Hand-over after the customer visit: film roll manipulator

The customer fits out packaging lines and services them with its own fitters. At each line a full film roll stands on end on a pallet and has to be turned level and held in front of the unwinder. Two people and a truck do this now. They want a floor-mounted, air-balanced manipulator that one operator guides by hand. We expect to build 30 a year.

- Rolls: up to 600 kg, up to 800 mm in diameter, 900 to 1,050 mm long. Cores have a bore of 152.4 mm. Hold the roll by its core only.
- Pick up from a pallet 150 mm high. Present the roll level, with its core axis anywhere from 1,000 to 1,900 mm above the floor.
- Reach: an upright roll's centre at 2.2 m from the column's centre at every height, over at least 300 degrees.
- Base within 900 mm square, on a concrete floor. Nothing above 4.0 m.
- People walk behind it. There, further than 600 mm from the column's centre, nothing may hang below 1.9 m.
- Mass without a roll: 1,700 kg at most.
- Supply: shop air at 6 to 7 bar. No electricity at the column.
- Raising or lowering any roll takes a push of 150 N at most.
- A stop control always lies between 0.5 and 1.9 m above the floor.
- If the air fails or a hose bursts, the roll neither falls nor comes loose.
- Indoor use, two shifts. EN 14238 applies.

This is a middle-priced machine: cost matters, but not ahead of safety or service with ordinary tools.

We are a steel fabrication and machining shop. Dies and moulds don't pay at this volume, and welded frames move while they cool, so allow for that wherever things must line up.

---

**What a level roll does to a long arm**

The roll weighs 600 × 9.81 = 5.9 kN. Upright it only hangs. Level, its centre stands well out from whatever holds its end, and that moment runs back through every joint. A hoist on a jib loses here: a rope can't carry a moment, so the roll would have to be slung about its centre, and only the core may be touched. I need a rigid arm.

The arm is a parallelogram on a slewing column, then a head, a forearm on an upright elbow, and a tool on an upright wrist. The parallelogram keeps the elbow and wrist axes plumb, so the operator pushes the roll sideways without lifting it. With 1,400 mm links, a 385 mm head and a 980 mm forearm, the wrist stands at 2,765 mm with the links level and 2,601 mm at either end of the lift.

The pick-up sets the height. The mandrel's tip hangs 825 mm below the tilt axis. To clear a 1,050 mm roll on its pallet, the axis must rise to 150 + 1,050 + 825 = 2,025 mm. A swing of 28 degrees each way moves it from 864 to 2,178 mm.

**Air, counterweights or both**

Counterweights alone would need about 600 × 1.4 / 1.01 = 830 kg more for the roll, which breaks the mass limit, and they would be wrong once the roll is off. Air alone asks too much of the cylinders. The roll asks 5.9 × 1.4 = 8.2 kN m at the upper pivot. I estimate head, forearm and tool at 380 kg, or 5.2 kN m, and the links add about 0.5; after four stacks of steel bar, about 235 kg at 1.01 m, some 3.4 kN m of arm is left. That makes 11.6 kN m. Two 200 mm cylinders with 40 mm rods pull 36 kN at 6 bar, and a 355 mm lever makes that 12.8 kN m. Without the stacks the demand would be 13.9.

One pressure should balance the whole lift, so I place the cylinders' foot pin to make their lever shrink as the load's lever does. Lever divided by the cosine of the link angle runs from 352 mm at the top to 360 mm at the bottom, about 1% either way. On the 8.3 kN being balanced that is some 90 N at the tool. The counterweights sit 42 mm above the link's centre line, which takes back nearly 40 N at either end.

**The load path**

With a level roll pointing outward, its centre lies 3,278 mm from the slew axis: 19.3 kN m. The arm adds roughly 7.5, so I design for 27.

- Column: 219 × 12 mm pipe, section modulus 383 cm³, 70 MPa. A hand hole reaches the air swivel and the slew locknut; a welded doubler holds the stress there to just under 80 MPa.
- Slew: two opposed taper roller bearings on a 120 mm spindle, which sees about 160 MPa. That asks for quenched and tempered 42CrMo4, which I won't weld, so twelve M16 10.9 bolts hold it under the turret.
- Links: 180 × 120 × 8 box section. A closed section also takes the twist when the forearm is swung sideways. Spherical roller bearings on 50 mm pins keep friction low and forgive a bored weldment.
- Elbow: about 11 kN m on a 90 mm spindle with a 40 mm bore, 160 MPa. The spindle is shrunk into a solid hub. The 120 mm square forearm sees about 105 MPa at its hose slot, its weakest section.
- Wrist: I set the tilt axis 150 mm to one side of the wrist axis. A level roll then hangs 513 mm out, not 663, and asks 3.0 kN m instead of 3.9. Twelve M10 bolts on a 116 mm circle see about 9 kN at worst against 35 kN of preload.

**Gripping and tilting**

A rubber bladder in the core would be simple, but it lets go when it leaks. I use three toothed jaws in a 145 mm tube, with slanted slots running on fixed bronze blocks. A 100 mm cylinder pushes the jaws down with 4.7 kN, and down means outward, so an upright roll tightens its own grip. At 12 degrees the greased wedge doesn't lock itself (tan 12° = 0.21, against friction near 0.1), and the cylinder can free it once the roll stands on the floor. A check valve keeps the grip if the supply fails.

Two cylinders of 200 mm bore and stroke turn the yoke. Level is the worst case: the roll asks 5.9 × 0.663 = 3.9 kN m and the mandrel adds a little; the cylinders give 36.2 × 0.134 = 4.86 kN m. Their ends set plumb and level. The frame stands 120 mm ahead of the tilt axis. Without that offset the cylinders would run into an 800 mm roll as it comes level. The crank eyes turn with the roll and stay 7 mm clear of its end face.

**Losing air, losing the roll**

A blocking valve and hose-burst valves trap the lift air, and check valves hold tilt and grip. Spring-applied calipers park slew, elbow and wrist, and a 5 kN clamp grips the stop rod. If the roll is lost, the balanced arm would shoot up. A hydraulic limiter between the lift cylinders shuts at 125 mm/s, which is 0.5 m/s at the tool. With the air vented and a roll on, the lower stop takes 10.3 kN m on a 266 mm lever: 39 kN, or 6.7 MPa on its polyurethane ring.

All logic is pneumatic. Air rises through a swivel and the slew spindle into the turret's tube, a 14 litre reservoir. A six-tube bundle follows the lower link, passes through the elbow spindle and reaches the tool through a rotary union, so the wrist turns without end.

**Making and fitting it**

At 30 a year nearly every piece starts as laser-cut or flame-cut plate, sawn section or turned bar. Pivot holes and bearing seats are finished after welding, and shims take up what each frame leaves. Sheet covers are folded.

The column is anchored first and the turret bolted on with its bearings set. Links, head, cylinders and stop rod follow, then the forearm. Wrist and tool are built on the bench and hung as one. Counterweights go on before the tool; cabinet and hoses come last. The lower link's pin hangs in two bars beside the fork, and jack screws at their feet then set the elbow axis plumb. Grease nipples serve the slew, elbow, wrist and tilt bearings; the pin bearings are shielded.

**Against the brief**

- 600 kg roll: tilt met on force, with 4.86 against about 4.1 kN m. Lift isn't shown yet: 12.8 against an estimated 11.6 kN m is only 10% at 6 bar. The cylinders need 5.4 bar, so pressure lost in the valves must be worked out; beyond 0.5 bar, the arm needs more counterweight. Proof load to be tested.
- Roll of 800 × 1,050 mm: fits as drawn, but narrowly. Held level, its end face passes the crank eyes by 7 mm and the tilt cylinders by 14 mm, so it must be wound square. The customer has to say how far windings stand proud; if that and the weld tolerance reach 7 mm, the mandrel's collar must move down. The gap at the cylinders closes under power and can crush a hand, while the tilt lever takes only one: a sprung button on the right handle, in series with the lever, must be held down too and keeps the other hand there. A 900 mm core takes the mandrel's 687 mm.
- Pick-up and level presentation: met; the tilt axis travels from 864 to 2,178 mm.
- Reach: met; 2,451 mm to the roll's centre with the links at an end and the tool turned inward. Slew: met, 350 degrees.
- Base: met, 800 mm square. Floor: not shown; the far anchors pull about 27 / (4 × 0.75) = 9 kN each, 170 mm deep, so I need the concrete's thickness and grade. Height: met, about 3.6 m. Behind: met; the counterweights come down to 2.19 m.
- Mass: estimated at 1,500 kg, of which column and turret are about 570, links, counterweights and lift cylinders 550, and head, forearm and tool 380. Even 10% over that would pass; to be weighed.
- Core of 152.4 mm, gripped from inside: met in size, as the jaws spread from 142 to 159 mm. What the core itself can bear is to be tested.
- Air only: met, nothing on it is electric; whether the shop can give 1,500 l/min is still to be asked.
- Push of 150 N: to be tested. Geometry uses about 60 N and seal friction must fit in the rest: 90 N, or about 350 N at the pistons, to be compared first with the cylinder maker's figure.
- Stop control: met; one of the two is always between 0.6 and 1.7 m.
- Air failure and burst hose: provided for, to be tested, as is the limiter. EN 14238: still to be assessed.
- Two-shift life: to be tested, after a fatigue sum for the welds and the spindles' 1.5 mm shoulder radii. Cost: not costed. Ordinary tools: open, as locknuts take hook spanners and spindle bolts an open-ended torque wrench; do the customer's fitters have these?

Weak spots still open: with the core axis at 1.9 m the tilt lever and its hold button are at 2.0 m, so a short operator tilts first and raises afterwards. If the customer's line doesn't allow that, both must move down the handles. The slotted mandrel sees only about 25 MPa if it bends as one tube, but its three staves share the shear through the nose and spiders, and that needs a sum for each stave bending alone, then a load test.

design.py (build123d, millimetres) builds the pieces and their assembly, and ends with product, the parts list, where each made piece names the folder of its shop programs. Its other words: bodies: what moves as one, the first standing still; joins: how the copies of a body hold; joints: a tree, each at 0 in the pose drawn; after: joints that move first; holds_by: the pair that keeps a setting, or hand, or load; stops: copies that meet at the end of a range; loops: pins that close a linkage; followers: pushed along until they touch; cables: drawn only; order: each copy with the way it comes from, and how far; show: about six seconds of the product at work; stands: false if it is held, hung or bolted down; mounted: what a wall, door or bench holds; along: threaded on before the wire is fixed; yearly: how many are made in a year; spec: the ratings, loads, sizes and flows of such a product; drives: what moves each axis; tools: tool points with their payload. Part 1 of 5:

FILE: design.py
"""Air-balanced manipulator for film rolls of 600 kg, on a floor column, with a tilting core mandrel."""
import math

from build123d import *

# ---- Skeleton and pose
PIVOT_Z, LINK_L, LINK_GAP = 2840, 1400, 300
HEAD_REACH, FOREARM_L = 385, 980
BASE_TURN, LIFT, ELBOW, TOOL_TURN = -10, 9, -39, -21
LIFT_SWING, TILT_SWING = 28, 90
PAYLOAD, RATED_ROLL = 600, (800, 1050)  # kg; diameter and length of the largest roll, which weighs that

# ---- Fits and threads
SLIP, RUN, END_PLAY, RAW = 0.2, 0.05, 0.2, 1  # round a welded piece, in a bush, beside a link, round a rolled bar
LEAD, CUP_FIT = 1, 0.04  # lead-in chamfer; bearing seats P7, as the load turns
CLEAR = {5: 5.5, 6: 6.6, 8: 9, 10: 11, 12: 13.5, 16: 17.5, 20: 22}
PITCH = {5: 0.8, 6: 1, 8: 1.25, 10: 1.5, 12: 1.75, 16: 2, 20: 2.5}
G12, G12_PITCH, PORT_FACE = 20.955, 1.814, (32, 1.5)  # ISO 228 G1/2, and its spot face to ISO 1179
RELIEF_W, RELIEF_DEPTH, SEAT_R = 4, 1.5, 1.5  # behind a locknut thread; radius at a spindle's shoulders
NIPPLE_THREAD, NIPPLE_DEPTH, GREASE_WAY, SINK_D = 6, 8, 5, 18.5  # DIN 71412 nipples; countersink for ISO 10642 M8

# ---- Base and column
BASE_W, BASE_T, BASE_R = 800, 25, 15
BASE_WAY = 170  # lets the column's foot be welded inside too
ANCHOR_EDGE, ANCHOR_HOLE, ANCHOR_H = 350, 24, 75
COLUMN_D, COLUMN_WALL = 219, 12
GUSSET_T, GUSSET_H, GUSSET_REACH, GUSSET_LAND, GUSSET_GAP = 15, 390, 335, 22, (90, 145)
JOINT_Z, FLANGE_D, FLANGE_T, FLANGE_PCD, FLANGE_BOLTS = 1365, 350, 25, 295, 12
REGISTER_D, REGISTER_DEPTH, FLANGE_WAY = 222, 11, 170
COLUMN_L = JOINT_Z - FLANGE_T - BASE_T
FILTER_TURN, FILTER_Z, FILTER_R, FILTER_PITCH, INLET_Z, INLET_D = 135, 1210, 165, 44, 1010, 25
FILTER_PLATE = (100, 120, 8)
HAND_TURN, HAND_Z, HAND_HOLE, HAND_LEDGE, HAND_PITCH = 55, 1195, (100, 150), 12, 200  # a hand hole reaches the air swivel, its hose and the slew locknut
DOUBLER, HAND_COVER = (12, 250, 110), (2, 220, 76)  # thickness, height, degrees of arc; the doubler gives back the wall that the hole takes

# ---- The three upright joints; taper roller bearings to ISO 355, seals to ISO 6194
SLEW_Z, SLEW_L, SLEW_SPAN = 1590, 235, 132  # top of the housing, its length, the shoulder between the cups
SLEW_BEARING, SLEW_SEAL, SLEW_NUT = (120, 180, 38), (150, 180, 12), (115, 150, 25, 2)  # 32024
SLEW_BORE, SLEW_AIR, SHIELD_T = 165, 19.25, 5
SPINDLE_NECK, SPINDLE_R, SPINDLE_FLANGE_T, SPINDLE_PCD, SPINDLE_BOLTS = 28, 5, 25, 190, 12
SPINDLE_SPIGOT, RING_GROOVE = (40, 18), (35, 4)  # for an O-ring 34 x 3
ELBOW_TOP, ELBOW_D, ELBOW_L, ELBOW_SPAN = 174, 174, 248, 126
ELBOW_BEARING, ELBOW_SEAL, ELBOW_NUT = (90, 140, 32), (110, 140, 12), (85, 110, 19, 2)  # 32018
ELBOW_BORE, ELBOW_WAY, ELBOW_STEM, ELBOW_SHRINK = 125, 40, 90, 0.08
WRIST_D, WRIST_L, WRIST_SPAN, WRIST_COLLAR = 120, 125, 46, (136, 28)
WRIST_BEARING, WRIST_SEAL, WRIST_NUT = (60, 95, 23), (75, 95, 10), (55, 75, 14, 2)  # 32012
WRIST_BORE, WRIST_WAY, WRIST_SHANK, WRIST_PCD, WRIST_BOLTS, NIPPLE_Z = 85, 25, 84, 116, 12, 45
WRIST_THREAD, WRIST_TAP, WRIST_WASHER = 10, 21, (10.5, 20, 2)  # the rated roll, held level, asks 8.6 kN of the worst bolt
WRIST_STEM, WRIST_PRESS, STEM_SLEEVE_D, STEM_NUT = 70, 0.04, 86, (65, 85, 16, 2)
SEAL_GAP, THREAD_PAST, NIPPLE_INSET, SLEW_NIPPLE_TURN = 2, 4, 30, 75
UNION_D, UNION_L, UNION_THREAD, UNION_PITCH, UNION_DEPTH, UNION_SLOT = 56, 150, 36, 1.5, 17, (9, 24, 4)

# ---- Brakes and stops
DISC_T, DISC_HOLES, ELBOW_HOLE = 10, 12, (10, 128)  # a disc's ring of holes; the elbow's, with their radius
SLEW_DISC, ELBOW_DISC, WRIST_DISC = (470, 172, 200, 12), (280, 132, 157, 6), (240, 86, 108, 6)  # outside, bore, screw circle, screws
PAD_INSET, CALIPER_W, CALIPER_H, CALIPER_X, CALIPER_HOLES, CALIPER_ROW = 16, 72, 60, (-24, 52), (-8, 32), 20
CARRIER_T, CARRIER_EAR, CALIPER_FLOAT, GUIDE_D, GUIDES, BRAKE_NOSE = 12, (36, 8), 3, 10, [(44, -14), (44, 14)], (20, 1.5, 18)
BRAKE_D, BRAKE_L, BRAKE_PORT, BRACKET_T, PAD_GAP, SLEW_BRAKE_TURNS = 68, 95, 14, 20, 0.8, (190, 100)
PEG_R, PEG_D, PEG_H, PEG_COLLAR, PEG_THREAD, PEG_SHANK = 174, 22, 26, (36, 4), 16, 29  # slew stop: a peg meets a lug that slides between two springs
SLEW_LUG, LUG_FINGER, BUFFER_PIN_Z, SLEW_BUFFER, BUFFER_SQUEEZE = (60, 65, 70), (30, 23, 3), 1660, (63, 125), 0.2
LUG_SEAT_D, LUG_WEB = 26, 8  # a round seat in each flank of the finger cradles the peg, and leaves the slew its full range
BUFFER_LEG, BUFFER_ARM, BUFFER_KNEE = (22, 20, 32), (50, 92, 10), (42, 76, 25)  # a bracket stands behind each spring; its heights count from the pin
BUFFER_HOLE, BUFFER_LAND = 25.5, 10  # a bracket's hole for the pin, and the land for its weld
ELBOW_SWING, ELBOW_STOP, ELBOW_STOP_Z, ELBOW_BUFFER = 145, (45, 50), 273, (50, 30)  # the forearm's side meets a buffer between the head's ears

# ---- Turret
FOOT_Z, FOOT_D, FOOT_T, STANDPIPE = SLEW_Z + SPINDLE_NECK + SPINDLE_FLANGE_T, 240, 42, (60, 12)
DRAIN_TURN, DRAIN_L, SUMP_R, SUMP_D = 135, 45, 80, 8
TUBE_Z, TUBE_BEVEL = FOOT_Z + FOOT_T, 10
LID_W, LID_T, FORK_Z = 240, 20, 2185
TUBE_L = FORK_Z - LID_T - TUBE_Z
TUBE_PORTS = [(-90, 295), (90, 405)]  # outlet and safety valve: angle and height
BOX_W, BOX_H, BOX_WALL, BOX_R = 180, 120, 8, 16  # hollow section to EN 10219
FORK_IN, CHEEK_T, CHEEK_W, CHEEK_R, CHEEK_KNEE, CHEEK_PLAY_D = 170, 25, 216, 85, 245, 56
KNEE, KNEE_T, KNEE_X = 80, 15, 66
BAR_W, BAR_T, BAR_TOP, JACK_DROP, BAR_FOOT = 80, 20, 42, 80, 20
JACK_BLOCK, JACK_X, JACK_Y = (40, 40, 28), 88, 13
OUTRIGGER_Z, OUTRIGGER_END, OUTRIGGER_DRAINS = 1760, 280, [(x, y) for x in (205, 255) for y in (-55, 55)]
FOOT_PIN, LUG_T = (240, 1880), 20  # with this pin one pressure balances the whole lift within 60 N
RAIL, RAIL_T, RAIL_L, RAIL_END, RAIL_PITCH, CABINET_PITCH = 90, 16, 340, 25, 300, 300

# ---- Parallelogram
PIN_D, PIN_FIT, PIN_BEARING, PIN_THREAD_L = 50, 0.02, (50, 90, 23), 28  # 22210
BOSS_D, BOSS_BORE, BOSS_GAP, SPACER_D, SPACER_T, SPACER_RIM = 120, 80, 3, 62, 10.8, 89.4
CAP_D, CAP_T, SLEEVE, SLEEVE_SEAT, CENTRING_RING, RING_PRESS = 64, 10, (50.3, 60.3), (59, 14), (79, 10), 0.1
LEVER_T, LEVER_R, LEVER_FRONT, LEVER_EYE, EYE_R = 20, 85, 300, (355, -35), 42
SPINDLE_D, EYE_T, EYE_L, BUSH_D, ROD_THREAD, ROD_PITCH = 40, 40, 80, 44, 24, 2
SPINDLE_TUBE, SPINDLE_COLLAR, EYE_PLAY = (40.3, 48.3), 12, 1  # collars and spacers on the cross spindles
TAIL_T, TAIL_TIE, TIE_D, TIE_R, TAIL_HOLE = 12, (540, 18), 50, 35, (245, 90, 12)
TAIL_TOP = [(1000, 230), (760, 165, 400), (480, 180, 300), (280, 243, 250), (-80, 180, 600), (-250, 115, 200), (-360, 56, 8)]
TAIL_UNDER = [(-290, -BOX_H / 2, 10), (-215, -BOX_H / 2), (-20, -85, 60), (80, -60, 60), (160, 55, 80), (500, 20, 20), (560, -5), (720, 5, 100), (850, -20)]
WEIGHT_D, WEIGHT_END, WEIGHT_CENTRE, WEIGHT_PITCH, WEIGHT_TURN, WEIGHT_SINK = 170, 55, (1010, 42), (230, 195), 43, (33, 23)
STRAP_X, STRAP_W, STRAP_T, STRAP_Y, STRAP_END = -250, 50, 20, 142, 20
STOP_EYE, STOP_PIVOT = (-395, -100), (-323, 2095)  # placed so that the rod keeps a lever of 266 on the lower stop, and clears the slew brake
STOP_BLOCK, STOP_ROD_D, STOP_ROD_PLAY = (90, 104, 60), 25, 0.5
LIFT_BUFFER, BUFFER_PLATE = (90, 20), 10  # 39 kN and 6.7 MPa under the vented arm with the rated roll
COLLAR_D, COLLAR_NUT, CLAMP_D, CLAMP_X = 50, 18.5, 40, (-22, 120)
BOTTOM_X, BOTTOM_VALVE, BOTTOM_BRACKET_T = -180, (30, 30, 50), 5  # the valve that senses the lower stop
ROLLER_D, ROLLER_RISE, ROLLER_PRESS, ROLLER_STROKE, PLUNGER_D = 16, 28, 6, 14, 10  # the link presses it over the tool's last 25 mm
SHOULDER_D, SHOULDER_L, SHOULDER_THREAD_L, SHOULDER_SINK = 20, 25, 22, 8.6  # ISO 7379
CLEVIS_D, CLEVIS_GAP, CLEVIS_T, CLEVIS_R = 25, 32, 15, 32
PIN_SHIM = (35, 2)  # DIN 988, under each circlip; chosen to suit each fork as welded
CLIP_T, CLIP_GROOVE, CLIP_END = 1.2, 23.9, 5  # DIN 471
ROD_END_L, ROD_END_DEPTH, THIN_NUT = 94, 40, 12  # ISO 12240-4, bore 25
CYLINDER_BORE, CYLINDER_D, PISTON_ROD_D, BAR = 200, 220, 40, 6
LIFT_CYLINDER = dict(eye=SPINDLE_D, eye_t=EYE_T, foot=55, cap=40, piston=50, stroke=380, head=50)
LIMITER = dict(foot=45, cap=40, piston=40, stroke=380, head=60)  # stands between the lift cylinders and catches the arm if the roll is lost
LIMITER_D, LIMITER_BORE, LIMITER_ROD, LIMITER_EYE = 60, 40, 28, 36
TILT_CYLINDER = dict(eye=CLEVIS_D, eye_t=CLEVIS_GAP - 1, foot=45, cap=35, piston=40, stroke=200, head=45)  # its two ends stop the roll plumb and level

# ---- Head and forearm
HEAD_IN, HEAD_T, HEAD_FRONT, HEAD_TOP, HEAD_R, HEAD_BLEND = 100, 15, 510, 122, 62, 110
DECK_T, BULKHEAD_X, BULKHEAD_T, DECK_END, HOSE_X, HOSE_HOLE = 12, -225, 10, -110, -178, 32
FORE_W, FORE_Z, FORE_REAR, FORE_NOSE, FORE_CAP_T, FORE_SLOT, PROUD = 120, 26, 61, 62, 6, (125, 60, 32), 8
FORE_JOINT, FORE_BEVEL = -80, 9  # the tube is butt welded to a solid hub
NECK_D, NECK_BORE, NECK_R, NECK_FLANGE_T, NECK_SPIGOT, WRIST_DROP = 86, 60, 5, 15, 4, 211

# ---- Tool; heights from the tilt axis, the operator at -y
TILT_DROP, TILT_OFFSET = 1008, 150
BEAM_L, BEAM_W, BEAM_H, BEAM_WALL, BEAM_R, BEAM_Z, BEAM_CAP_T = 730, 180, 60, 8, 16, 665, 3
BEAM_Y, SPINE_FRONT = -120, -170  # the frame stands ahead of the tilt axis, so that the largest roll lies level behind the cylinders
SADDLE_T, SADDLE_RIM, SADDLE_TOP, SADDLE_END = 10, 16, 790, 90  # two plates ring the crossbeam and lead its twist into the spine's sides
LEG_X, LEG_T, LEG_TOP, LEG_R = 325, 15, 150, 55
TILT_BOSS_X, TILT_BOSS_D, TILT_BOSS_L, TILT_BUSH_D, TILT_FLANGE, BUSH_PRESS = 295, 80, 60, 50, (62, 4), 0.08
TRUNNION_D, TRUNNION_IN, TRUNNION_HEAD, TRUNNION_PLAY, TRUNNION_TAP = 40, 50, (60, 8), 3, 30
SHIM, TILT_NIPPLE = (50, 2), 15  # DIN 988 shims, chosen to suit each frame as welded
COVER_X, COVER_Y, COVER_Z, COVER_T, COVER_LIP, COVER_LIP_TURN = 97, (-250, -10), (120, 662), 2, 58, 25
COVER_INNER = 190  # the inner side is shorter, to clear the brake's ram
COVER_SCREWS, HOSE_CLIPS = [(-65, 180), (-25, 180), (-145, 600), (-85, 600)], [(-185, 450), (-150, 290)]
TILT_X, TILT_PIN_Z, CRANK_R, CRANK_TURN, CRANK_HUB = 212, 620, 148, -42, 45
CRANK_WAIST = (76, 86, 120)  # centre and diameter of the hollow that clears the rod end
HUB_D, HUB_Z, HUB_WAY, HUB_SPIGOT, SHAFT_D, SHAFT_IN, RIB_T = 160, (-75, 55), 80, 10, 60, 60, 15
HUB_WINDOW, HUB_WINDOW_Z = 64, (-20, 10)  # lets two spanners in to the piston rod and its lock nut
HANDLE_D, HANDLE_WALL, HANDLE_R, HANDLE_X, HANDLE_Y, HANDLE_KNEE, HANDLE_SLOPE, HANDLE_END = 38, 2, 76, 235, -480, -325, 60, -535
HANDLE_FOOT, HANDLE_SCREWS = (84, 44, 8), 64
STAY_T, STAY_X, STAY_W, STAY_SCREWS = 10, 332, 56, (-75, -105)
LEFT_VALVES_Z = {"grip": 235, "stop": 340, "tilt": 90, "brake": -275, "low stop": -490}  # one stop is between 0.6 and 1.7 m high at every lift
RIGHT_VALVES_Z = {"grip": LEFT_VALVES_Z["grip"], "hold": LEFT_VALVES_Z["tilt"], "load": LEFT_VALVES_Z["brake"]}  # the hold button keeps the right hand away while the roll tilts
BUTTON_PITCH, HEAD_WAY = 28, 10
CONSOLE_W, CONSOLE_Y, CONSOLE_H, CONSOLE_T, CONSOLE_ROW, KNOB_X, PANEL_HOLE = 366, (-240, 74), 122, 2, 78, 115, 30.5
CONSOLE_SCREWS, VALVE_PITCH = (-140, 30), 60
CONSOLE_VALVES = {"tilt": (-120, 48), "grip": (120, 48), "left strip": (-120, -8), "right strip": (120, -8)}
INTERLOCK_AT = (-110, 763)  # inside the console's left wall

# ---- Mandrel for a core of 6 inch bore. The jaws slide down on fixed bronze blocks, so the load tightens them, at a slope that doesn't lock itself
CORE_D, ROLL_D, ROLL_L, ROLL_TOP = 152.4, 490, 935, -138
MANDREL_D, MANDREL_WALL, MANDREL_L, COLLAR = 145, 10, 700, (180, 8)  # honed cylinder tube, bore 125 H8, turned outside
FEELER_Y, FEELER_EAR, FEELER_THREAD = 112, 22, (16, 1.5)
JAW_T, JAW_TOP, JAW_IN, JAW_PLAY, TOOTH = 15, -195, 21, 0.6, (20, 2)
WEDGE, WEDGE_R, WEDGE_PIN, WEDGE_Z, WEDGE_BLOCK, GRIP_OPEN, GRIP_SPARE = 12, 43, 12, (-305, -660), (20, 30), 25, 15
DRIVER_Z, SLOT_PLAY, PIN_PRESS, POST_L, POST_IN, LINK_ROD_L = -213, 0.2, 0.03, 500, 30, 290
SPIDER_T, PRONG_T, SPIDER_ROOT = 25, 10, 15
NOSE_SPIGOT, NOSE_L, NOSE_TIP, NOSE_SCREWS = 30, 50, 96, [a + s for a in (30, 150, 270) for s in (-25, 25)]
GRIP_W, GRIP_L, GRIP_PITCH, GRIP_BORE, GRIP_BASE, GRIP_PISTON = 120, 115, 94, 100, 30, 25

# ---- Cabinet
CABINET_W, CABINET_H, CABINET_D, DOOR_D, SHEET_T, BEND_R, CABINET_X, CABINET_Z = 420, 475, 174, 25, 1.5, 2, -65, 1867
WINDOW, WINDOW_AT, LOCK_AT, LOCK_PITCH = (120, 95), (30, 22), (-128, 0), 76
HINGE_Y, HINGE_PITCH, HINGE_SPAN, HINGE_PILOT = 150, 36, 22, 3.7
PANEL, PANEL_T = (340, 430), 8
PANEL_VALVES = {"supply": (-60, 140), "brake": (20, 160), "bundle": (100, 160), "lowering": (-122, 85), "empty": (-115, -5), "pilot tank": (-115, -95), "selector": (-115, -180), "tap": (-48, 35),
                "set-down": (-35, -60), "match": (-35, -145), "fill": (45, -55), "relay": (122, 48), "blocking": (108, -112), "gauge": WINDOW_AT}
PORT_Z, BLOCK_PORTS, REGULATOR_PORTS, GAUGE_PORTS = 36, [(0, 24 * k - 36) for k in range(4)], [(0, 29), (0, -29)], [(0, -21)]  # push-in elbows
COUPLING_PORTS, SENSOR_PORTS = [(x, y) for _, y in BLOCK_PORTS for x in (-10, 10)], [(-12, 26), (12, 26), (0, -26)]
TANK_PORTS, RELAY_PORTS, SPOOL_PORTS = ([(x, i * y) for i in (1, -1) for x in (-12, 12)] for y in (29, 46, 51))
GROMMET_HOLE, LIFT_HOSE_AT, BUNDLE_AT, BRAKE_HOSES_AT = 30, (120, 110), (PANEL_VALVES["bundle"][0], 25), [(-90, 40), (200, 40)]
DOOR_SWING, KNUCKLE_R, KNUCKLE_Z = 110, 4.5, 5


def turn(point, degrees):
    """A point of a plane, turned about the origin."""
    c, s = math.cos(math.radians(degrees)), math.sin(math.radians(degrees))
    return (point[0] * c - point[1] * s, point[0] * s + point[1] * c)


def circle_of(d, count, first=0):
    return [turn((d / 2, 0), first + 360 * k / count) for k in range(count)]


def on_link(point, lift, pivot_z):
    """Where a point of a link lies in the arm's plane."""
    x, z = turn(point, -lift)
    return (x, z + pivot_z)


def lean(a, b):
    """Degrees from upright of the line from a to b."""
    return math.degrees(math.atan2(b[0] - a[0], b[1] - a[1]))


# ---- Sizes that follow
COLUMN_R, LOWER_Z = COLUMN_D / 2, PIVOT_Z - LINK_GAP
ANCHORS = [turn((ANCHOR_EDGE, ANCHOR_EDGE * (2 * k / 3 - 1)), a) for a in (0, 90, 180, 270) for k in range(3)]
FORK_OUT, HEAD_OUT = FORK_IN + CHEEK_T, HEAD_IN + HEAD_T
LINK_SETBACK = math.sqrt((BOSS_D / 2) ** 2 - (BOX_H / 2 - BOX_WALL) ** 2)
OUTRIGGER_SETBACK = math.sqrt(COLUMN_R ** 2 - (BOX_W / 2 - BOX_WALL) ** 2)
LEVER_OUT = BOX_W / 2 + LEVER_T
CYLINDER_Y = LEVER_OUT + SPINDLE_COLLAR + EYE_PLAY + EYE_T / 2
SPINDLE_SPACER = (BOX_W - EYE_T - EYE_PLAY) / 2
CROSS_L = 2 * (CYLINDER_Y + EYE_T / 2 + END_PLAY)
WEIGHTS = [tuple(c + v for c, v in zip(WEIGHT_CENTRE, turn((i * WEIGHT_PITCH[0] / 2, j * WEIGHT_PITCH[1] / 2), WEIGHT_TURN))) for i, j in ((-1, 1), (-1, -1), (1, -1), (1, 1))]
LIFT_LENGTH = {a: math.dist(FOOT_PIN, on_link(LEVER_EYE, a, PIVOT_Z)) for a in (-LIFT_SWING, LIFT, LIFT_SWING)}
STOP_LENGTH = {a: math.dist(STOP_PIVOT, on_link(STOP_EYE, a, LOWER_Z)) for a in (-LIFT_SWING, LIFT, LIFT_SWING)}
STOP_ROD_TOP = ROD_END_L - ROD_END_DEPTH + 4
STOP_ROD_L, STOP_THREADS = 585, (60, 50)  # threads at its top and its foot
ROLLER_Z = LOWER_Z + BOTTOM_X * math.tan(math.radians(LIFT_SWING)) - (BOX_H + ROLLER_D) / 2 / math.cos(math.radians(LIFT_SWING)) + ROLLER_PRESS
BOTTOM_Z = ROLLER_Z - ROLLER_RISE - BOTTOM_VALVE[2] / 2
CRANK_PIN, TILT_PIN = turn((CRANK_R, 0), CRANK_TURN), (BEAM_Y, TILT_PIN_Z)
TILT_LENGTH = {a: math.dist(TILT_PIN, turn(CRANK_PIN, a)) for a in (0, TILT_SWING)}
BEAM_TOP = BEAM_Z + BEAM_H
SHAFT_END = TILT_BOSS_X - TILT_FLANGE[1] - END_PLAY - SHIM[1]
MANDREL_END = HUB_Z[0] - MANDREL_L
JAW_L = JAW_TOP - MANDREL_END - NOSE_SPIGOT - GRIP_SPARE - 2
JAW_SLOT_L = JAW_TOP + GRIP_OPEN + 1 - MANDREL_END
JAW_TIP = math.sqrt((CORE_D / 2) ** 2 - (JAW_T / 2) ** 2)
JAW_TURNS = (90, 210, 330)
NECK_L = WRIST_DROP + FORE_W + PROUD - WRIST_L
NECK_SCREW_Z = 45
STEM_L = FORE_W + 2 * PROUD
STEM_SEAT = TILT_DROP - BEAM_TOP - FORE_W - PROUD
STEM_END = STEM_SEAT + STEM_L + STEM_NUT[2] + THREAD_PAST
MANDREL_PILOT = MANDREL_D - 2 * MANDREL_WALL - END_PLAY
HANDLE_START = (BEAM_Y - BEAM_W / 2 - HANDLE_FOOT[2], BEAM_Z + BEAM_H / 2)
HANDLE_PATH = [HANDLE_START, (HANDLE_KNEE, HANDLE_START[1]), (HANDLE_Y, HANDLE_START[1] - (HANDLE_KNEE - HANDLE_Y) * math.tan(math.radians(HANDLE_SLOPE))), (HANDLE_Y, HANDLE_END)]
CABINET_SCREWS = [(i * CABINET_PITCH / 2, j * RAIL_PITCH / 2) for i in (-1, 1) for j in (-1, 1)]
OUTLET_AT = (-CABINET_X, TUBE_Z + TUBE_PORTS[0][1] - CABINET_Z)
SLEW_SEAT, ELBOW_SEAT, WRIST_SEAT = (2 * SEAL_GAP + seal[2] for seal in (SLEW_SEAL, ELBOW_SEAL, WRIST_SEAL))
SLEW_FAR, ELBOW_FAR, WRIST_FAR = (seat + 2 * b[2] + span for seat, b, span in ((SLEW_SEAT, SLEW_BEARING, SLEW_SPAN), (ELBOW_SEAT, ELBOW_BEARING, ELBOW_SPAN), (WRIST_SEAT, WRIST_BEARING, WRIST_SPAN)))
SLEW_PAD, ELBOW_PAD, WRIST_PAD = (disc[0] / 2 - PAD_INSET for disc in (SLEW_DISC, ELBOW_DISC, WRIST_DISC))
SLEW_END, ELBOW_END, WRIST_END = SLEW_FAR + SHIELD_T + SLEW_NUT[2] + THREAD_PAST, ELBOW_FAR + ELBOW_NUT[2] + THREAD_PAST, WRIST_FAR + WRIST_NUT[2] + 3
HOUSING_D = REGISTER_D - SLIP
SLEW_STOP = math.degrees(math.asin((PEG_D + LUG_WEB) / 2 / PEG_R))
BUFFER_PIN_X, LUG_TOP = turn((PEG_R, 0), SLEW_STOP)[0], OUTRIGGER_Z - BOX_H / 2 - RAW - BUFFER_PIN_Z
BUFFER_END = SLEW_LUG[0] / 2 + SLEW_BUFFER[1]
BUFFER_REACH = BUFFER_END - BOX_W / 2 - LUG_T
UP, DOWN = (Align.CENTER, Align.CENTER, Align.MIN), (Align.CENTER, Align.CENTER, Align.MAX)


# ---- Sketch helpers
def outline(corners, bevel=False):
    """A face through corners (x, y) or (x, y, size): rounded with that radius, or chamfered. A negative size is always a radius."""
    corners, runs = [c for k, c in enumerate(corners) if tuple(c[:2]) != tuple(corners[k - 1][:2])], []
    for a, b, c in zip(corners[-1:] + corners[:-1], corners, corners[1:] + corners[:1]):
        here, size = Vector(b[:2]), b[2] if len(b) > 2 else 0
        rounded, size = size < 0 or (size > 0 and not bevel), abs(size)
        u, v = (Vector(a[:2]) - here).normalized(), (Vector(c[:2]) - here).normalized()
        half = math.radians(u.get_angle(v)) / 2
        back = size / math.tan(half) if rounded else size
        crown = here + (u + v).normalized() * (size / math.sin(half) - size) if rounded else None
        runs.append((here + u * back, crown, here + v * back))
    edges = []
    for (start, crown, end), (following, _, _) in zip(runs, runs[1:] + runs[:1]):
        if (end - start).length > 1e-6:
            edges.append(Edge.make_line(start, end) if crown is None else Edge.make_three_point_arc(start, crown, end))
        if (following - end).length > 1e-6:
            edges.append(Edge.make_line(end, following))
    face = Face(Wire(edges))
    return face if face.normal_at().Z > 0 else -face


def wrapped(stations):
    """The face that a taut band makes, anticlockwise round circles (x, y, r) and corners (x, y)."""
    discs = [(Vector(s[:2]), s[2] if len(s) > 2 else 0) for s in stations]
    tangents = []
    for (a, ra), (b, rb) in zip(discs, discs[1:] + discs[:1]):
        out = (b - a).normalized().rotate(Axis.Z, -math.degrees(math.acos((ra - rb) / (b - a).length)))
        tangents.append((a + out * ra, b + out * rb))
    edges = []
    for (start, end), (following, _) in zip(tangents, tangents[1:] + tangents[:1]):
        edges.append(Edge.make_line(start, end))
        if (following - end).length > 1e-6:
            edges.append(Edge.make_tangent_arc(end, (end - start).normalized(), following))
    return Face(Wire(edges))


def half_section(points):
    """Half the section of a round piece, from corners (diameter, z), (diameter, z, chamfer) or (diameter, z, -radius)."""
    return Plane.XZ * outline([(p[0] / 2, *p[1:]) for p in points], bevel=True)


def ring_section(bore, outside, length, edge=0):
    inner = [(bore, length, edge), (bore, 0, edge)] if bore else [(0, length), (0, 0)]
    return half_section([(outside, 0, edge), (outside, length, edge), *inner])


def rectangle(w, h, r=0):
    return outline([(-w / 2, -h / 2, r), (w / 2, -h / 2, r), (w / 2, h / 2, r), (-w / 2, h / 2, r)])


def hollow_section(w, h, wall, r):
    return Face(rectangle(w, h, r).outer_wire(), [rectangle(w - 2 * wall, h - 2 * wall, r - wall).outer_wire()])


def hexagon(across):
    return outline(circle_of(across / math.cos(math.radians(30)), 6))


def flange_section(t, r, leg, angle=90):
    """A bend and its leg, in the plane across the bend: it starts at the origin and curls toward +y."""
    at = lambda radius, a: Vector(0, r + t) + Vector(turn((0, -radius), a))
    along = Vector(turn((leg, 0), angle))
    outer, inner = [at(r + t, a) for a in (0, angle / 2, angle)], [at(r, a) for a in (angle, angle / 2, 0)]
    straight = [outer[2], outer[2] + along, inner[0] + along, inner[0]] if leg else [outer[2], inner[0]]
    return Face(Wire([Edge.make_three_point_arc(*outer), *(Edge.make_line(a, b) for a, b in zip(straight, straight[1:])), Edge.make_three_point_arc(*inner), Edge.make_line(inner[2], outer[0])]))


# ---- Feature helpers, used inside BuildPart
def holes(points, d, plane=Plane.XY):
    """Through holes, square to the plane."""
    with Locations(*[plane * Pos(*p) for p in points]):
        Hole(d / 2)


def blind(places, d, depth, drill=None, past=0):
    """Blind holes along -z of each place; a tapped one has its tap drill going on past the thread, to a point."""
    drill = drill or d
    tip = drill / 2 / math.tan(math.radians(70))
    steps = [(d, -depth), (drill, -depth), (drill, -depth - past)] if past else [(d, -depth)]
    bored(places, [(0, 2), (d, 2), *steps, (0, -depth - past - tip)])


def tap_drill(d, pitch=None):
    return round(d - (pitch or PITCH[d]) + 0.01, 1)


def tapped(places, d, depth, pitch=None):
    blind(places, d, depth, tap_drill(d, pitch), 3 * (pitch or PITCH[d]))


def bored(places, corners):
    """Holes along -z of each place, of this half section."""
    for place in places:
        revolve(place * half_section(corners), Axis.Z.located(place), mode=Mode.SUBTRACT)


def sunk_holes(places, depth):
    bored(places, [(0, 0), (SINK_D, 0), (CLEAR[8], (CLEAR[8] - SINK_D) / 2), (CLEAR[8], -depth), (0, -depth)])


def grease_ways(places, wall):
    blind(places, NIPPLE_THREAD, NIPPLE_DEPTH, GREASE_WAY, wall + 1 - NIPPLE_DEPTH)


def spot_faces(places):
    bored(places, [(0, 0), (PORT_FACE[0], 0), (PORT_FACE[0], -PORT_FACE[1]), (0, -PORT_FACE[1])])


def tray(w, h, depth, t, r):
    """A sheet with four sides folded up; the corners meet edge to edge."""
    extrude(rectangle(w - 2 * (r + t), h - 2 * (r + t)), t)
    for a, (out, length) in zip((0, 90, 180, 270), ((w, h), (h, w)) * 2):
        side = Rot(0, 0, a) * Pos(out / 2 - r - t, 0) * Plane.XZ.location
        extrude(side * flange_section(t, r, 2), length / 2 - r - t, both=True)
        extrude(Rot(0, 0, a) * Pos(out / 2 - t / 2, 0, r + t + 2) * rectangle(t, length - 2 * t - 0.4), depth - r - t - 2)


def facing(point, way, x=None):
    """A place at the point whose z looks that way."""
    return Plane(origin=point, x_dir=x, z_dir=way).location


def radial(angle, r, z):
    return facing((*turn((r, 0), angle), z), (*turn((1, 0), angle), 0))


def both_ends(length):
    return [Pos(0, 0, length), Rot(180, 0, 0)]


# ======== Base and column
def make_base_plate():
    with BuildPart() as p:
        extrude(rectangle(BASE_W, BASE_W, BASE_R), BASE_T)
        holes(ANCHORS, ANCHOR_HOLE)
        holes([(0, 0)], BASE_WAY)
    return p.part


HAND_ENDS = [i * (HAND_HOLE[1] - HAND_HOLE[0]) / 2 for i in (-1, 1)]
INLET = radial(FILTER_TURN - HAND_TURN, COLUMN_R, INLET_Z - BASE_T)


def hand_hole(margin=0):
    return wrapped([(0, end, HAND_HOLE[0] / 2 + margin) for end in HAND_ENDS])


def hand_screws(r):
    return [radial(0, r, i * HAND_PITCH / 2) for i in (-1, 1)]


def rolled_plate(r, t, h, arc):
    """About z, its crown on +x; r is its inner radius."""
    revolve(Rot(0, 0, -arc / 2) * Pos(r + t / 2, 0) * Plane.XZ.location * rectangle(t, h), revolution_arc=arc)


def make_column():
    with BuildPart() as p:
        revolve(ring_section(COLUMN_D - 2 * COLUMN_WALL, COLUMN_D, COLUMN_L))
        blind([INLET], INLET_D, 2 * COLUMN_WALL)
        extrude(Pos(0, 0, HAND_Z - BASE_T) * Plane.YZ.location * hand_hole(), COLUMN_D, mode=Mode.SUBTRACT)
    return p.part


def make_column_doubler():
    """Its window is cut in the flat, so its walls stand radial; it is welded round its edge and on the ledge round the hole."""
    middle, count, window = COLUMN_R + DOUBLER[0] / 2, 72, hand_hole(HAND_LEDGE).outer_wire()
    rim = [window @ (k / count) for k in range(count)]
    rims = [Edge.make_spline([(x, x * math.tan(q.X / middle), q.Y) for q in rim], periodic=True, parameters=list(range(count + 1))) for x in (COLUMN_R / 2, COLUMN_D)]
    with BuildPart() as p:
        rolled_plate(COLUMN_R, *DOUBLER)
        loft([Face(Wire([edge])) for edge in rims], ruled=True, mode=Mode.SUBTRACT)
        blind(hand_screws(COLUMN_R + DOUBLER[0]), 6, 2 * DOUBLER[0])
    return p.part


def make_hand_hole_cover():
    with BuildPart() as p:
        rolled_plate(COLUMN_R + DOUBLER[0], *HAND_COVER)
        blind(hand_screws(COLUMN_R + DOUBLER[0] + HAND_COVER[0]), CLEAR[6], 2 * HAND_COVER[0])
    return p.part


def make_gusset():
    with BuildPart() as p:
        extrude(outline([(GUSSET_GAP[0], 0), (GUSSET_REACH, 0), (GUSSET_REACH, 12), (GUSSET_LAND, GUSSET_H), (0, GUSSET_H), (0, GUSSET_GAP[1])]), GUSSET_T)
    return p.part


def make_mounting_flange():
    with BuildPart() as p:
        revolve(ring_section(REGISTER_D, FLANGE_D, FLANGE_T))
        holes(circle_of(FLANGE_PCD, FLANGE_BOLTS), CLEAR[20])
    return p.part


def make_column_flange():  # welded on the column's end, inside and out; the slew housing's foot enters its register
    with BuildPart() as p:
        add(make_mounting_flange())
        revolve(ring_section(FLANGE_WAY, REGISTER_D, FLANGE_T - REGISTER_DEPTH))
    return p.part


def make_filter_bracket():
    w, h, t = FILTER_PLATE
    with BuildPart() as p:
        extrude(outline([(COLUMN_R, -h / 2), (COLUMN_R + w, -h / 2, 10), (COLUMN_R + w, h / 2, 10), (COLUMN_R, h / 2)]), t)
        holes([(FILTER_R + i * FILTER_PITCH / 2, 0) for i in (-1, 1)], CLEAR[8])
    return p.part


# ======== Upright joints; z = 0 is the housing's sealed end
def housing_bore(bearing, shoulder, seat, span, length, way):
    """Two cup seats with a shoulder between them."""
    d, t = bearing[1] - CUP_FIT, bearing[2]
    return [(p[0], way * p[1], *p[2:]) for p in ((d, length, LEAD), (d, seat + t + span), (shoulder, seat + t + span), (shoulder, seat + t), (d, seat + t), (d, 0, LEAD))]


def spindle_end(d, collar, nut, seat, far, end, way):
    """Collar, rounded shoulder, seat of diameter d, relief and locknut thread."""
    neck = nut[0] - 2 * RELIEF_DEPTH
    corners = ((collar, seat, LEAD), (d, seat, -SEAT_R), (d, far - 3, LEAD), (neck, far - 3), (neck, far - 3 + RELIEF_W), (nut[0], far - 3 + RELIEF_W), (nut[0], end, 1.5))
    return [(p[0], way * p[1], *p[2:]) for p in corners]


def nipple_places(angle, d, seat, bearing, span):
    """One behind each cup."""
    return [radial(angle, d / 2, -seat - bearing[2] - z) for z in (NIPPLE_INSET, span - NIPPLE_INSET)]


SLEW_NIPPLES = nipple_places(SLEW_NIPPLE_TURN, HOUSING_D, SLEW_SEAT, SLEW_BEARING, SLEW_SPAN)
ELBOW_NIPPLES = nipple_places(180, ELBOW_D, ELBOW_SEAT, ELBOW_BEARING, ELBOW_SPAN)
WRIST_NIPPLES = [radial(a, WRIST_D / 2, NIPPLE_Z) for a in (0, 180)]


def make_slew_housing():
    with BuildPart() as p:
        revolve(half_section([(HOUSING_D, 0, LEAD), (HOUSING_D, -SLEW_L, LEAD), *housing_bore(SLEW_BEARING, SLEW_BORE, SLEW_SEAT, SLEW_SPAN, SLEW_L, -1)]))
        tapped([Pos(*q) for q in circle_of(*SLEW_DISC[2:])], 8, 18)
        grease_ways(SLEW_NIPPLES, (HOUSING_D - SLEW_BORE) / 2)
    return p.part


def make_slew_spindle():  # bolted under the turret; its bore feeds the reservoir
    top, (spigot, rise), (groove, w) = SPINDLE_NECK + SPINDLE_FLANGE_T, SPINDLE_SPIGOT, RING_GROOVE
    spigot, ring = spigot - RUN, top + rise / 2
    with BuildPart() as p:
        revolve(half_section([(SLEW_AIR, top + rise), (spigot, top + rise, LEAD), (spigot, ring + w / 2), (groove, ring + w / 2), (groove, ring - w / 2), (spigot, ring - w / 2), (spigot, top),
                              (COLUMN_D, top, LEAD), (COLUMN_D, SPINDLE_NECK, LEAD), (SLEW_SEAL[0], SPINDLE_NECK, -SPINDLE_R),
                              *spindle_end(SLEW_BEARING[0], SLEW_SEAL[0], SLEW_NUT, SLEW_SEAT, SLEW_FAR, SLEW_END, -1), (G12, -SLEW_END), (G12, 18 - SLEW_END), (SLEW_AIR, 18 - SLEW_END)]))
        holes(circle_of(SPINDLE_PCD, SPINDLE_BOLTS), CLEAR[16])
    return p.part


def make_grease_shield():  # a gap seal under the lower slew bearing
    return sleeve(SLEW_NUT[0] + 0.4, SLEW_BEARING[1] - 2 * RAW, SHIELD_T, 0)


def make_slew_disc():  # the stop peg goes in any of its holes
    with BuildPart() as p:
        revolve(ring_section(SLEW_DISC[1], SLEW_DISC[0], DISC_T))
        sunk_holes([Pos(*q, DISC_T) for q in circle_of(*SLEW_DISC[2:])], DISC_T)
        holes(circle_of(2 * PEG_R, DISC_HOLES), PEG_THREAD + 0.5)
    return p.part


def make_elbow_disc():
    with BuildPart() as p:
        revolve(ring_section(ELBOW_DISC[1], ELBOW_DISC[0], DISC_T))
        holes(circle_of(*ELBOW_DISC[2:]), CLEAR[8])
        holes(circle_of(2 * ELBOW_HOLE[1], DISC_HOLES, 180 / DISC_HOLES), ELBOW_HOLE[0])
    return p.part


def make_wrist_disc():
    with BuildPart() as p:
        revolve(ring_section(WRIST_DISC[1], WRIST_DISC[0], DISC_T))
        holes(circle_of(*WRIST_DISC[2:]), CLEAR[6])
    return p.part


def caliper_bracket(corners, row):
    """Drawn about the brake pad's centre, x outward."""
    with BuildPart() as p:
        extrude(outline(corners), BRACKET_T)
        holes([(x, row) for x in CALIPER_HOLES], CLEAR[8])
    return p.part


def make_slew_brake_bracket():
    """It stands on the rim of the turret's foot and reaches over the stop peg."""
    root, low = math.sqrt((FOOT_D / 2) ** 2 - (CALIPER_W / 2) ** 2) - SLEW_PAD, FOOT_Z - SLEW_Z - DISC_T / 2
    return caliper_bracket([(root, low), (-24, low, 10), (-24, 8, 5), (48, 8, 5), (48, 36, 5), (-10, low + FOOT_T, 20), (root, low + FOOT_T)], CALIPER_ROW)


def make_elbow_brake_bracket():
    root = FORE_REAR - ELBOW_PAD
    return caliper_bracket([(root, 32), (-24, 8, 5), (48, 8, 5), (48, 34, 5), (root, 85)], CALIPER_ROW)


def make_wrist_brake_bracket():
    foot = BEAM_TOP + FORE_W - TILT_DROP + DISC_T / 2
    return caliper_bracket([(-64, foot), (-34, foot), (-24, -70, 20), (48, -34, 5), (48, -8, 5), (-26, -8, 5), (-64, -60, 20)], -CALIPER_ROW)


LUG_SEATS = [(0, i * (LUG_WEB + LUG_SEAT_D) / 2) for i in (-1, 1)]


def make_stop_lug():  # it slides on the greased buffer pin; its top lies under the outrigger, which keeps the finger upright
    (w, t, h), (finger, drop, r) = SLEW_LUG, LUG_FINGER
    root = LUG_TOP - h
    half = [(finger / 2, root - drop), (finger / 2, root, r), (w / 2, root), (w / 2, LUG_TOP)]
    with BuildPart() as p:
        extrude(Plane.YZ * outline(half + [(-q[0], *q[1:]) for q in reversed(half)]), t / 2, both=True)
        bored([Pos(*q, root) for q in LUG_SEATS], [(0, r), (LUG_SEAT_D, r, -r), (LUG_SEAT_D, -drop), (0, -drop)])
        holes([(0, 0)], CLEVIS_D, Plane.XZ)
    return p.part


def make_stop_peg():
    d, t = PEG_COLLAR
    with BuildPart() as p:
        revolve(half_section([(0, PEG_H), (PEG_D, PEG_H, LEAD), (PEG_D, t, -SEAT_R), (d, t), (d, 0), (PEG_THREAD, 0), (PEG_THREAD, -PEG_SHANK, 1.5), (0, -PEG_SHANK)]))
    return p.part


def clip_end(grip):
    """The end of a pin, past a circlip groove that begins at z = -grip."""
    d, far = CLEVIS_D - RUN, -grip - CLIP_T - 0.1
    return [(d, -grip), (CLIP_GROOVE, -grip), (CLIP_GROOVE, far), (d, far), (d, -grip - CLIP_END, LEAD), (0, -grip - CLIP_END)]


def make_buffer_bracket():  # its arm is welded all round on a cylinder lug, with 8 mm fillets; its leg holds the buffer pin and backs one spring
    (t, flat, toe), (under, top, r) = BUFFER_LEG, BUFFER_ARM
    with BuildPart() as p:
        extrude(outline([(0, -toe), (t, -toe, 5), (t, flat), BUFFER_KNEE, (-BUFFER_REACH, top), (-BUFFER_REACH, under), (0, under, r)]), SLEW_LUG[1])
        holes([(0, SLEW_LUG[1] / 2)], BUFFER_HOLE, Plane.YZ)
    return p.part


BUFFER_GRIP = BUFFER_END + BUFFER_LEG[0] + PIN_SHIM[1] + END_PLAY / 2


def make_buffer_pin():
    end = clip_end(BUFFER_GRIP)
    with BuildPart() as p:
        revolve(half_section(end + [(q[0], -q[1], *q[2:]) for q in reversed(end)]))
    return p.part


# ======== Turret
DRAIN = radial(DRAIN_TURN, FOOT_D / 2, FOOT_T / 2)
SUMP = Pos(*turn((SUMP_R, 0), DRAIN_TURN), FOOT_T)
PORTS = [radial(a, COLUMN_R, z) for a, z in TUBE_PORTS]
PORT_SEAT = Pos(0, 0, -PORT_FACE[1])


def make_turret_foot():  # the reservoir's floor: air enters by a standpipe, and water leaves by a sump
    (pipe, rise), (spigot, depth) = STANDPIPE, SPINDLE_SPIGOT
    with BuildPart() as p:
        revolve(half_section([(spigot, 0, 1.5), (FOOT_D, 0, LEAD), (FOOT_D, FOOT_T, LEAD), (pipe, FOOT_T), (pipe, FOOT_T + rise, LEAD), (SLEW_AIR, FOOT_T + rise), (SLEW_AIR, depth + 1), (spigot, depth + 1)]))
        tapped([Pos(*q) * Rot(180, 0, 0) for q in circle_of(SPINDLE_PCD, SPINDLE_BOLTS)], 16, 28)
        spot_faces([DRAIN])
        tapped([DRAIN], G12, 17, G12_PITCH)
        bored([DRAIN], [(0, 0), (SUMP_D, 0), (SUMP_D, -DRAIN_L), (0, -DRAIN_L - 0.3 * SUMP_D)])
        blind([SUMP], SUMP_D - 2, FOOT_T / 2)
    return p.part


def make_reservoir_tube():  # its foot is bevelled, to be welded through the whole wall
    bore = COLUMN_D - 2 * COLUMN_WALL
    with BuildPart() as p:
        revolve(half_section([(bore, 0), (COLUMN_D, 0, TUBE_BEVEL), (COLUMN_D, TUBE_L), (bore, TUBE_L)]))
        spot_faces(PORTS)
        blind(PORTS, G12, 2 * COLUMN_WALL)
    return p.part


def make_reservoir_lid():
    with BuildPart() as p:
        extrude(rectangle(LID_W, LID_W, 50), LID_T)
    return p.part


def make_fork_beam():
    with BuildPart() as p:
        extrude(hollow_section(BOX_W, BOX_H, BOX_WALL, BOX_R), FORK_IN, both=True)
        blind([facing((BOX_W / 2, 0, 0), (1, 0, 0))], 6, 2 * BOX_WALL)  # vent
    return p.part


def make_fork_cheek():
    foot = FORK_Z - PIVOT_Z
    with BuildPart() as p:
        extrude(wrapped([(-CHEEK_W / 2, foot), (CHEEK_W / 2, foot), (CHEEK_W / 2, foot + CHEEK_KNEE), (0, 0, CHEEK_R), (-CHEEK_W / 2, foot + CHEEK_KNEE)]), CHEEK_T)
        holes([(0, 0)], PIN_D)
        holes([(0, -LINK_GAP)], CHEEK_PLAY_D)  # the lower pin moves with the levelling bars
    return p.part


def make_fork_knee():
    with BuildPart() as p:
        extrude(outline([(8, 0), (KNEE, 0), (KNEE, 10), (22, 22, 60), (10, KNEE), (0, KNEE), (0, 8)]), KNEE_T)
    return p.part

def make_levelling_bar():
    foot = -LINK_GAP - JACK_DROP - BAR_FOOT
    with BuildPart() as p:
        extrude(outline([(-BAR_W / 2, foot, 4), (BAR_W / 2, foot, 4), (BAR_W / 2, BAR_TOP, 10), (-BAR_W / 2, BAR_TOP, 10)]), BAR_T)
        holes([(0, 0), (0, -LINK_GAP)], PIN_D)
    return p.part


def make_jack_block():
    with BuildPart() as p:
        Box(*JACK_BLOCK, align=UP)
        holes([(0, JACK_Y)], 16, Plane.YZ)
    return p.part


def make_outrigger():  # carries the lift cylinders
    with BuildPart() as p:
        extrude(Plane.YZ.offset(OUTRIGGER_SETBACK) * hollow_section(BOX_W, BOX_H, BOX_WALL, BOX_R), OUTRIGGER_END - OUTRIGGER_SETBACK)
        holes([(0, 0)], COLUMN_D)
        holes(OUTRIGGER_DRAINS, CLEAR[6])
    return p.part


def make_cylinder_lug():  # welded all round on the outrigger, and in the grooves at its corners; it carries a bracket of the slew stop
    foot, pad = OUTRIGGER_Z - BOX_H / 2 - FOOT_PIN[1], BUFFER_PIN_Z + BUFFER_ARM[1] + BUFFER_LAND - FOOT_PIN[1]
    near, far = (BUFFER_PIN_X - FOOT_PIN[0] + i * (SLEW_LUG[1] / 2 + BUFFER_LAND) for i in (-1, 1))
    with BuildPart() as p:
        extrude(wrapped([(near, foot), (far, foot), (0, 0, EYE_R), (near, pad)]), LUG_T)
        holes([(0, 0)], SPINDLE_D)
        blind([facing((0, EYE_R, LUG_T / 2), (0, 1, 0))], 8, EYE_R - SPINDLE_D / 4)
    return p.part


def make_stop_arm():
    """Its root lies on the fork beam and, below the lid, on the reservoir tube."""
    tube, lid = -math.sqrt(COLUMN_R ** 2 - (STOP_BLOCK[1] / 2 + 1) ** 2), -LID_W / 2 - 2
    root = [(tube, STOP_PIVOT[1] - 28), (tube, FORK_Z - LID_T - 10), (lid, FORK_Z - LID_T - 10), (lid, FORK_Z + BOX_R), (-BOX_W / 2, FORK_Z + BOX_R), (-BOX_W / 2, FORK_Z + BOX_H - BOX_R)]
    with BuildPart() as p:
        extrude(wrapped([(0, 0, 28), *((x - STOP_PIVOT[0], z - STOP_PIVOT[1]) for x, z in root)]), CLEVIS_T)
        holes([(0, 0)], SHOULDER_D)
    return p.part


def make_valve_bracket():
    """It stands on the fork beam; drawn about the middle of the bottom valve, which is set in its slots."""
    half, seat, edge = BOTTOM_VALVE[2] / 2, FORK_Z + BOX_H - BOTTOM_Z, -BOX_W / 2 - BOTTOM_X
    with BuildPart() as p:
        extrude(outline([(-half, -half, 5), (edge - 20, -half), (edge - 5, seat), (edge + 70, seat), (edge + 70, seat + 15), (half, half), (-half, half, 5)]), BOTTOM_BRACKET_T)
        for z in valve_screws([0]):
            extrude(wrapped([(0, z + i * 2, CLEAR[5] / 2) for i in (-1, 1)]), BOTTOM_BRACKET_T, mode=Mode.SUBTRACT)
    return p.part


RAIL_TAPS = [facing((i * CABINET_PITCH / 2, RAIL, RAIL_T / 2), (0, 1, 0)) for i in (-1, 1)]


def make_cabinet_rail():  # it tapers toward its seam on the reservoir tube
    with BuildPart() as p:
        extrude(outline([(-RAIL_L / 2, RAIL), (-RAIL_L / 2, RAIL - RAIL_END), (-CABINET_X - 45, 0), (-CABINET_X + 45, 0), (RAIL_L / 2, RAIL - RAIL_END), (RAIL_L / 2, RAIL)]), RAIL_T)
        tapped(RAIL_TAPS, 8, 14)
    return p.part


# ======== Parallelogram
def make_link_tube():
    with BuildPart() as p:
        extrude(Plane.YZ * hollow_section(BOX_W, BOX_H, BOX_WALL, BOX_R), LINK_L / 2 - LINK_SETBACK, both=True)
        holes([(-LINK_L / 2, 0), (LINK_L / 2, 0)], BOSS_D, Plane.XZ)
        blind([Pos(LINK_L / 2 - 100, 0, BOX_H / 2)], 6, 2 * BOX_WALL)  # vent
    return p.part


def link_boss(fork):
    half, seat, d = fork - BOSS_GAP, boss_shoulder(fork), PIN_BEARING[1] - CUP_FIT
    with BuildPart() as p:
        revolve(half_section([(BOSS_D, -half, LEAD), (BOSS_D, half, LEAD), (d, half, LEAD), (d, seat), (BOSS_BORE, seat), (BOSS_BORE, -seat), (d, -seat), (d, -half, LEAD)]))
    return p.part


def boss_shoulder(fork):
    return fork - END_PLAY - SPACER_T - PIN_BEARING[2]


def make_root_boss():
    return link_boss(FORK_IN)


def make_head_boss():
    return link_boss(HEAD_IN)


def tapped_bar(d, length, thread, depth):
    with BuildPart() as p:
        revolve(ring_section(0, d, length, LEAD))
        tapped(both_ends(length), thread, depth)
    return p.part


def make_root_pin():
    return tapped_bar(PIN_D - PIN_FIT, 2 * (FORK_OUT + BAR_T) - 0.4, 12, PIN_THREAD_L)


def make_head_pin():
    return tapped_bar(PIN_D - PIN_FIT, 2 * HEAD_OUT - 0.4, 12, PIN_THREAD_L)


def make_cross_spindle():
    return tapped_bar(SPINDLE_D - RUN, CROSS_L, 12, PIN_THREAD_L)


def sleeve(bore, outside, length, edge=0.5):
    with BuildPart() as p:
        revolve(ring_section(bore, outside, length, edge))
    return p.part


def make_spindle_collar():  # keeps a lift cylinder clear of the speed limiter
    return sleeve(*SPINDLE_TUBE, SPINDLE_COLLAR, 0)


def make_spindle_spacer():  # keeps the speed limiter in the middle
    return sleeve(*SPINDLE_TUBE, SPINDLE_SPACER, 0)


def make_pin_spacer():  # its rim stays in the boss's bore, and its cone leads the link into the fork; faced to suit each fork as welded
    with BuildPart() as p:
        revolve(half_section([(SLEEVE[0], 0, 0.5), (SPACER_D, 0), (SPACER_RIM, 2), (SPACER_RIM, SPACER_T - BOSS_GAP), (SPACER_D + 8, SPACER_T), (SLEEVE[0], SPACER_T, LEAD)]))
    return p.part


def pin_sleeve(fork):
    """Between the inner rings; a centring ring on each end holds it in line for the pin."""
    (bore, d), (seat, length), end = SLEEVE, SLEEVE_SEAT, boss_shoulder(fork)
    half = [(d, end - length), (seat, end - length), (seat, end, 0.5), (bore, end, 1.5)]
    with BuildPart() as p:
        revolve(half_section(half + [(q[0], -q[1], *q[2:]) for q in reversed(half)]))
    return p.part


def make_root_sleeve():
    return pin_sleeve(FORK_IN)


def make_head_sleeve():
    return pin_sleeve(HEAD_IN)


def make_centring_ring():
    return sleeve(SLEEVE_SEAT[0] - RING_PRESS, *CENTRING_RING)


def make_pin_cap():
    sink = 26.9  # ISO 10642 M12
    with BuildPart() as p:
        revolve(half_section([(CLEAR[12], 0), (CAP_D, 0), (CAP_D, CAP_T, 2), (sink, CAP_T), (CLEAR[12], CAP_T - (sink - CLEAR[12]) / 2)]))
    return p.part


def make_lever_plate():
    flat = BOX_H / 2 - BOX_R
    with BuildPart() as p:
        extrude(wrapped([(-LEVER_FRONT, -flat), (0, 0, LEVER_R), (*LEVER_EYE, EYE_R), (0, 0, LEVER_R), (-LEVER_FRONT, flat)]), LEVER_T)
        holes([(0, 0)], BOSS_D + SLIP)
        holes([LEVER_EYE], SPINDLE_D)
        blind([facing((LEVER_EYE[0] + EYE_R, LEVER_EYE[1], LEVER_T / 2), (1, 0, 0))], 8, EYE_R - SPINDLE_D / 4)
    return p.part


def make_tail_plate():
    with BuildPart() as p:
        with BuildSketch() as s:
            add(outline(TAIL_TOP + TAIL_UNDER + WEIGHTS[1:3]))
            with Locations(*WEIGHTS):
                Circle(WEIGHT_D / 2)
            with Locations(TAIL_TIE):
                Circle(TIE_R)
        extrude(s.sketch, TAIL_T)
        holes([(0, 0)], BOSS_D + 0.5)
        holes([*WEIGHTS, TAIL_TIE], CLEAR[20])
        holes([TAIL_HOLE[:2]], TAIL_HOLE[2])
        extrude(Pos(STRAP_X, (BOX_H + STRAP_T + RAW) / 2) * rectangle(STRAP_W + RAW, STRAP_T + RAW), TAIL_T, mode=Mode.SUBTRACT)
    return p.part


def tail_bar(hole):
    """The lug passes through both tail plates and over the link, the strap under them; two bolts clamp link and plates between."""
    with BuildPart() as p:
        extrude(rectangle(STRAP_W, 2 * (STRAP_Y + STRAP_END), 8), STRAP_T)
        holes([(0, -STRAP_Y), (0, STRAP_Y)], hole)
    return p.part


def make_tail_lug():
    return tail_bar(CLEAR[16])


def make_tail_strap():
    return tail_bar(16)


def make_tail_tie():
    return tapped_bar(TIE_D, 2 * LEVER_OUT, 20, 42)


def make_counterweight():
    return tapped_bar(WEIGHT_D, 2 * LEVER_OUT, 20, 42)


def make_end_weight():
    d, depth = WEIGHT_SINK
    with BuildPart() as p:
        revolve(half_section([(CLEAR[20], 0), (WEIGHT_D, 0, LEAD), (WEIGHT_D, WEIGHT_END, 3), (d, WEIGHT_END, LEAD), (d, WEIGHT_END - depth), (CLEAR[20], WEIGHT_END - depth)]))
    return p.part


def make_rod_eye():
    with BuildPart() as p:
        extrude(wrapped([(-24, -EYE_L), (24, -EYE_L), (0, 0, EYE_R)]), EYE_T)
        holes([(0, 0)], BUSH_D)
        blind([facing((0, -EYE_L, EYE_T / 2), (0, -1, 0))], ROD_THREAD, ROD_END_DEPTH, tap_drill(ROD_THREAD, ROD_PITCH), 3 * ROD_PITCH)
    return p.part


def clevis_lug(reach, foot):
    with BuildPart() as p:
        extrude(wrapped([(foot / 2, reach), (-foot / 2, reach), (0, 0, CLEVIS_R)]), CLEVIS_T)
        holes([(0, 0)], CLEVIS_D)
    return p.part


def make_stop_rod_lug():
    return clevis_lug(-STOP_EYE[1] - BOX_H / 2, 90)


def make_tilt_lug():
    return clevis_lug(BEAM_Z - TILT_PIN_Z, BEAM_W - 2 * BEAM_R)


CLEVIS_GRIP = CLEVIS_GAP + 2 * CLEVIS_T + PIN_SHIM[1] + END_PLAY


def make_clevis_pin():
    with BuildPart() as p:
        revolve(half_section([(0, 5), (32, 5, LEAD), (32, 0), (CLEVIS_D - RUN, 0), *clip_end(CLEVIS_GRIP)]))
    return p.part


def make_stop_rod():
    top, foot = STOP_ROD_L - STOP_THREADS[0], STOP_THREADS[1]
    with BuildPart() as p:
        revolve(half_section([(0, 0), (ROD_THREAD, 0, 1.5), (ROD_THREAD, foot), (STOP_ROD_D, foot + 0.5), (STOP_ROD_D, top - 0.5), (ROD_THREAD, top), (ROD_THREAD, STOP_ROD_L, 1.5), (0, STOP_ROD_L)]))
    return p.part


def make_stop_block():
    """The rod passes through it and through the brake cartridge, which lies in a socket from behind."""
    with BuildPart() as p:
        Box(*STOP_BLOCK)
        holes([(0, 0)], STOP_ROD_D + STOP_ROD_PLAY)
        with Locations(*[facing((0, i * (STOP_BLOCK[1] / 2 - SHOULDER_SINK), 0), (0, i, 0)) for i in (-1, 1)]):
            Cylinder(SHOULDER_D / 2, SHOULDER_SINK, align=UP, mode=Mode.SUBTRACT)
        holes([(0, 0)], 16, Plane.XZ)
        with Locations(facing((CLAMP_X[0], 0, 0), (1, 0, 0))):
            Cylinder((CLAMP_D + RUN) / 2, STOP_BLOCK[0], align=UP, mode=Mode.SUBTRACT)
    return p.part


# ======== Head and forearm
def make_head_side():
    with BuildPart() as p:
        top = LINK_GAP + HEAD_R
        extrude(outline([(-HEAD_FRONT, -HEAD_R, 6), (HEAD_R, -HEAD_R, HEAD_R), (HEAD_R, top, HEAD_R), (-HEAD_R, top, HEAD_R), (-HEAD_R, HEAD_TOP + 55, 45), (-HEAD_R - HEAD_BLEND, HEAD_TOP, 150), (-HEAD_FRONT, HEAD_TOP, 6)]), HEAD_T)
        holes([(0, 0), (0, LINK_GAP)], PIN_D)
    return p.part


def head_deck(*ways):
    with BuildPart() as p:
        extrude(outline([(-HEAD_FRONT, -HEAD_IN), (DECK_END, -HEAD_IN), (DECK_END, HEAD_IN), (-HEAD_FRONT, HEAD_IN)]), DECK_T)
        for x, d in ((-HEAD_REACH, ELBOW_D + 2 * SLIP), *ways):
            holes([(x, 0)], d)
    return p.part


def make_head_roof():  # it runs back between the ears and braces them
    return head_deck()


def make_head_floor():
    return head_deck((HOSE_X, HOSE_HOLE))


STOP_MITRE = 180 - ELBOW_SWING
STOP_BAR_X = HEAD_REACH - HEAD_R - ELBOW_STOP[0] / 2  # from the elbow
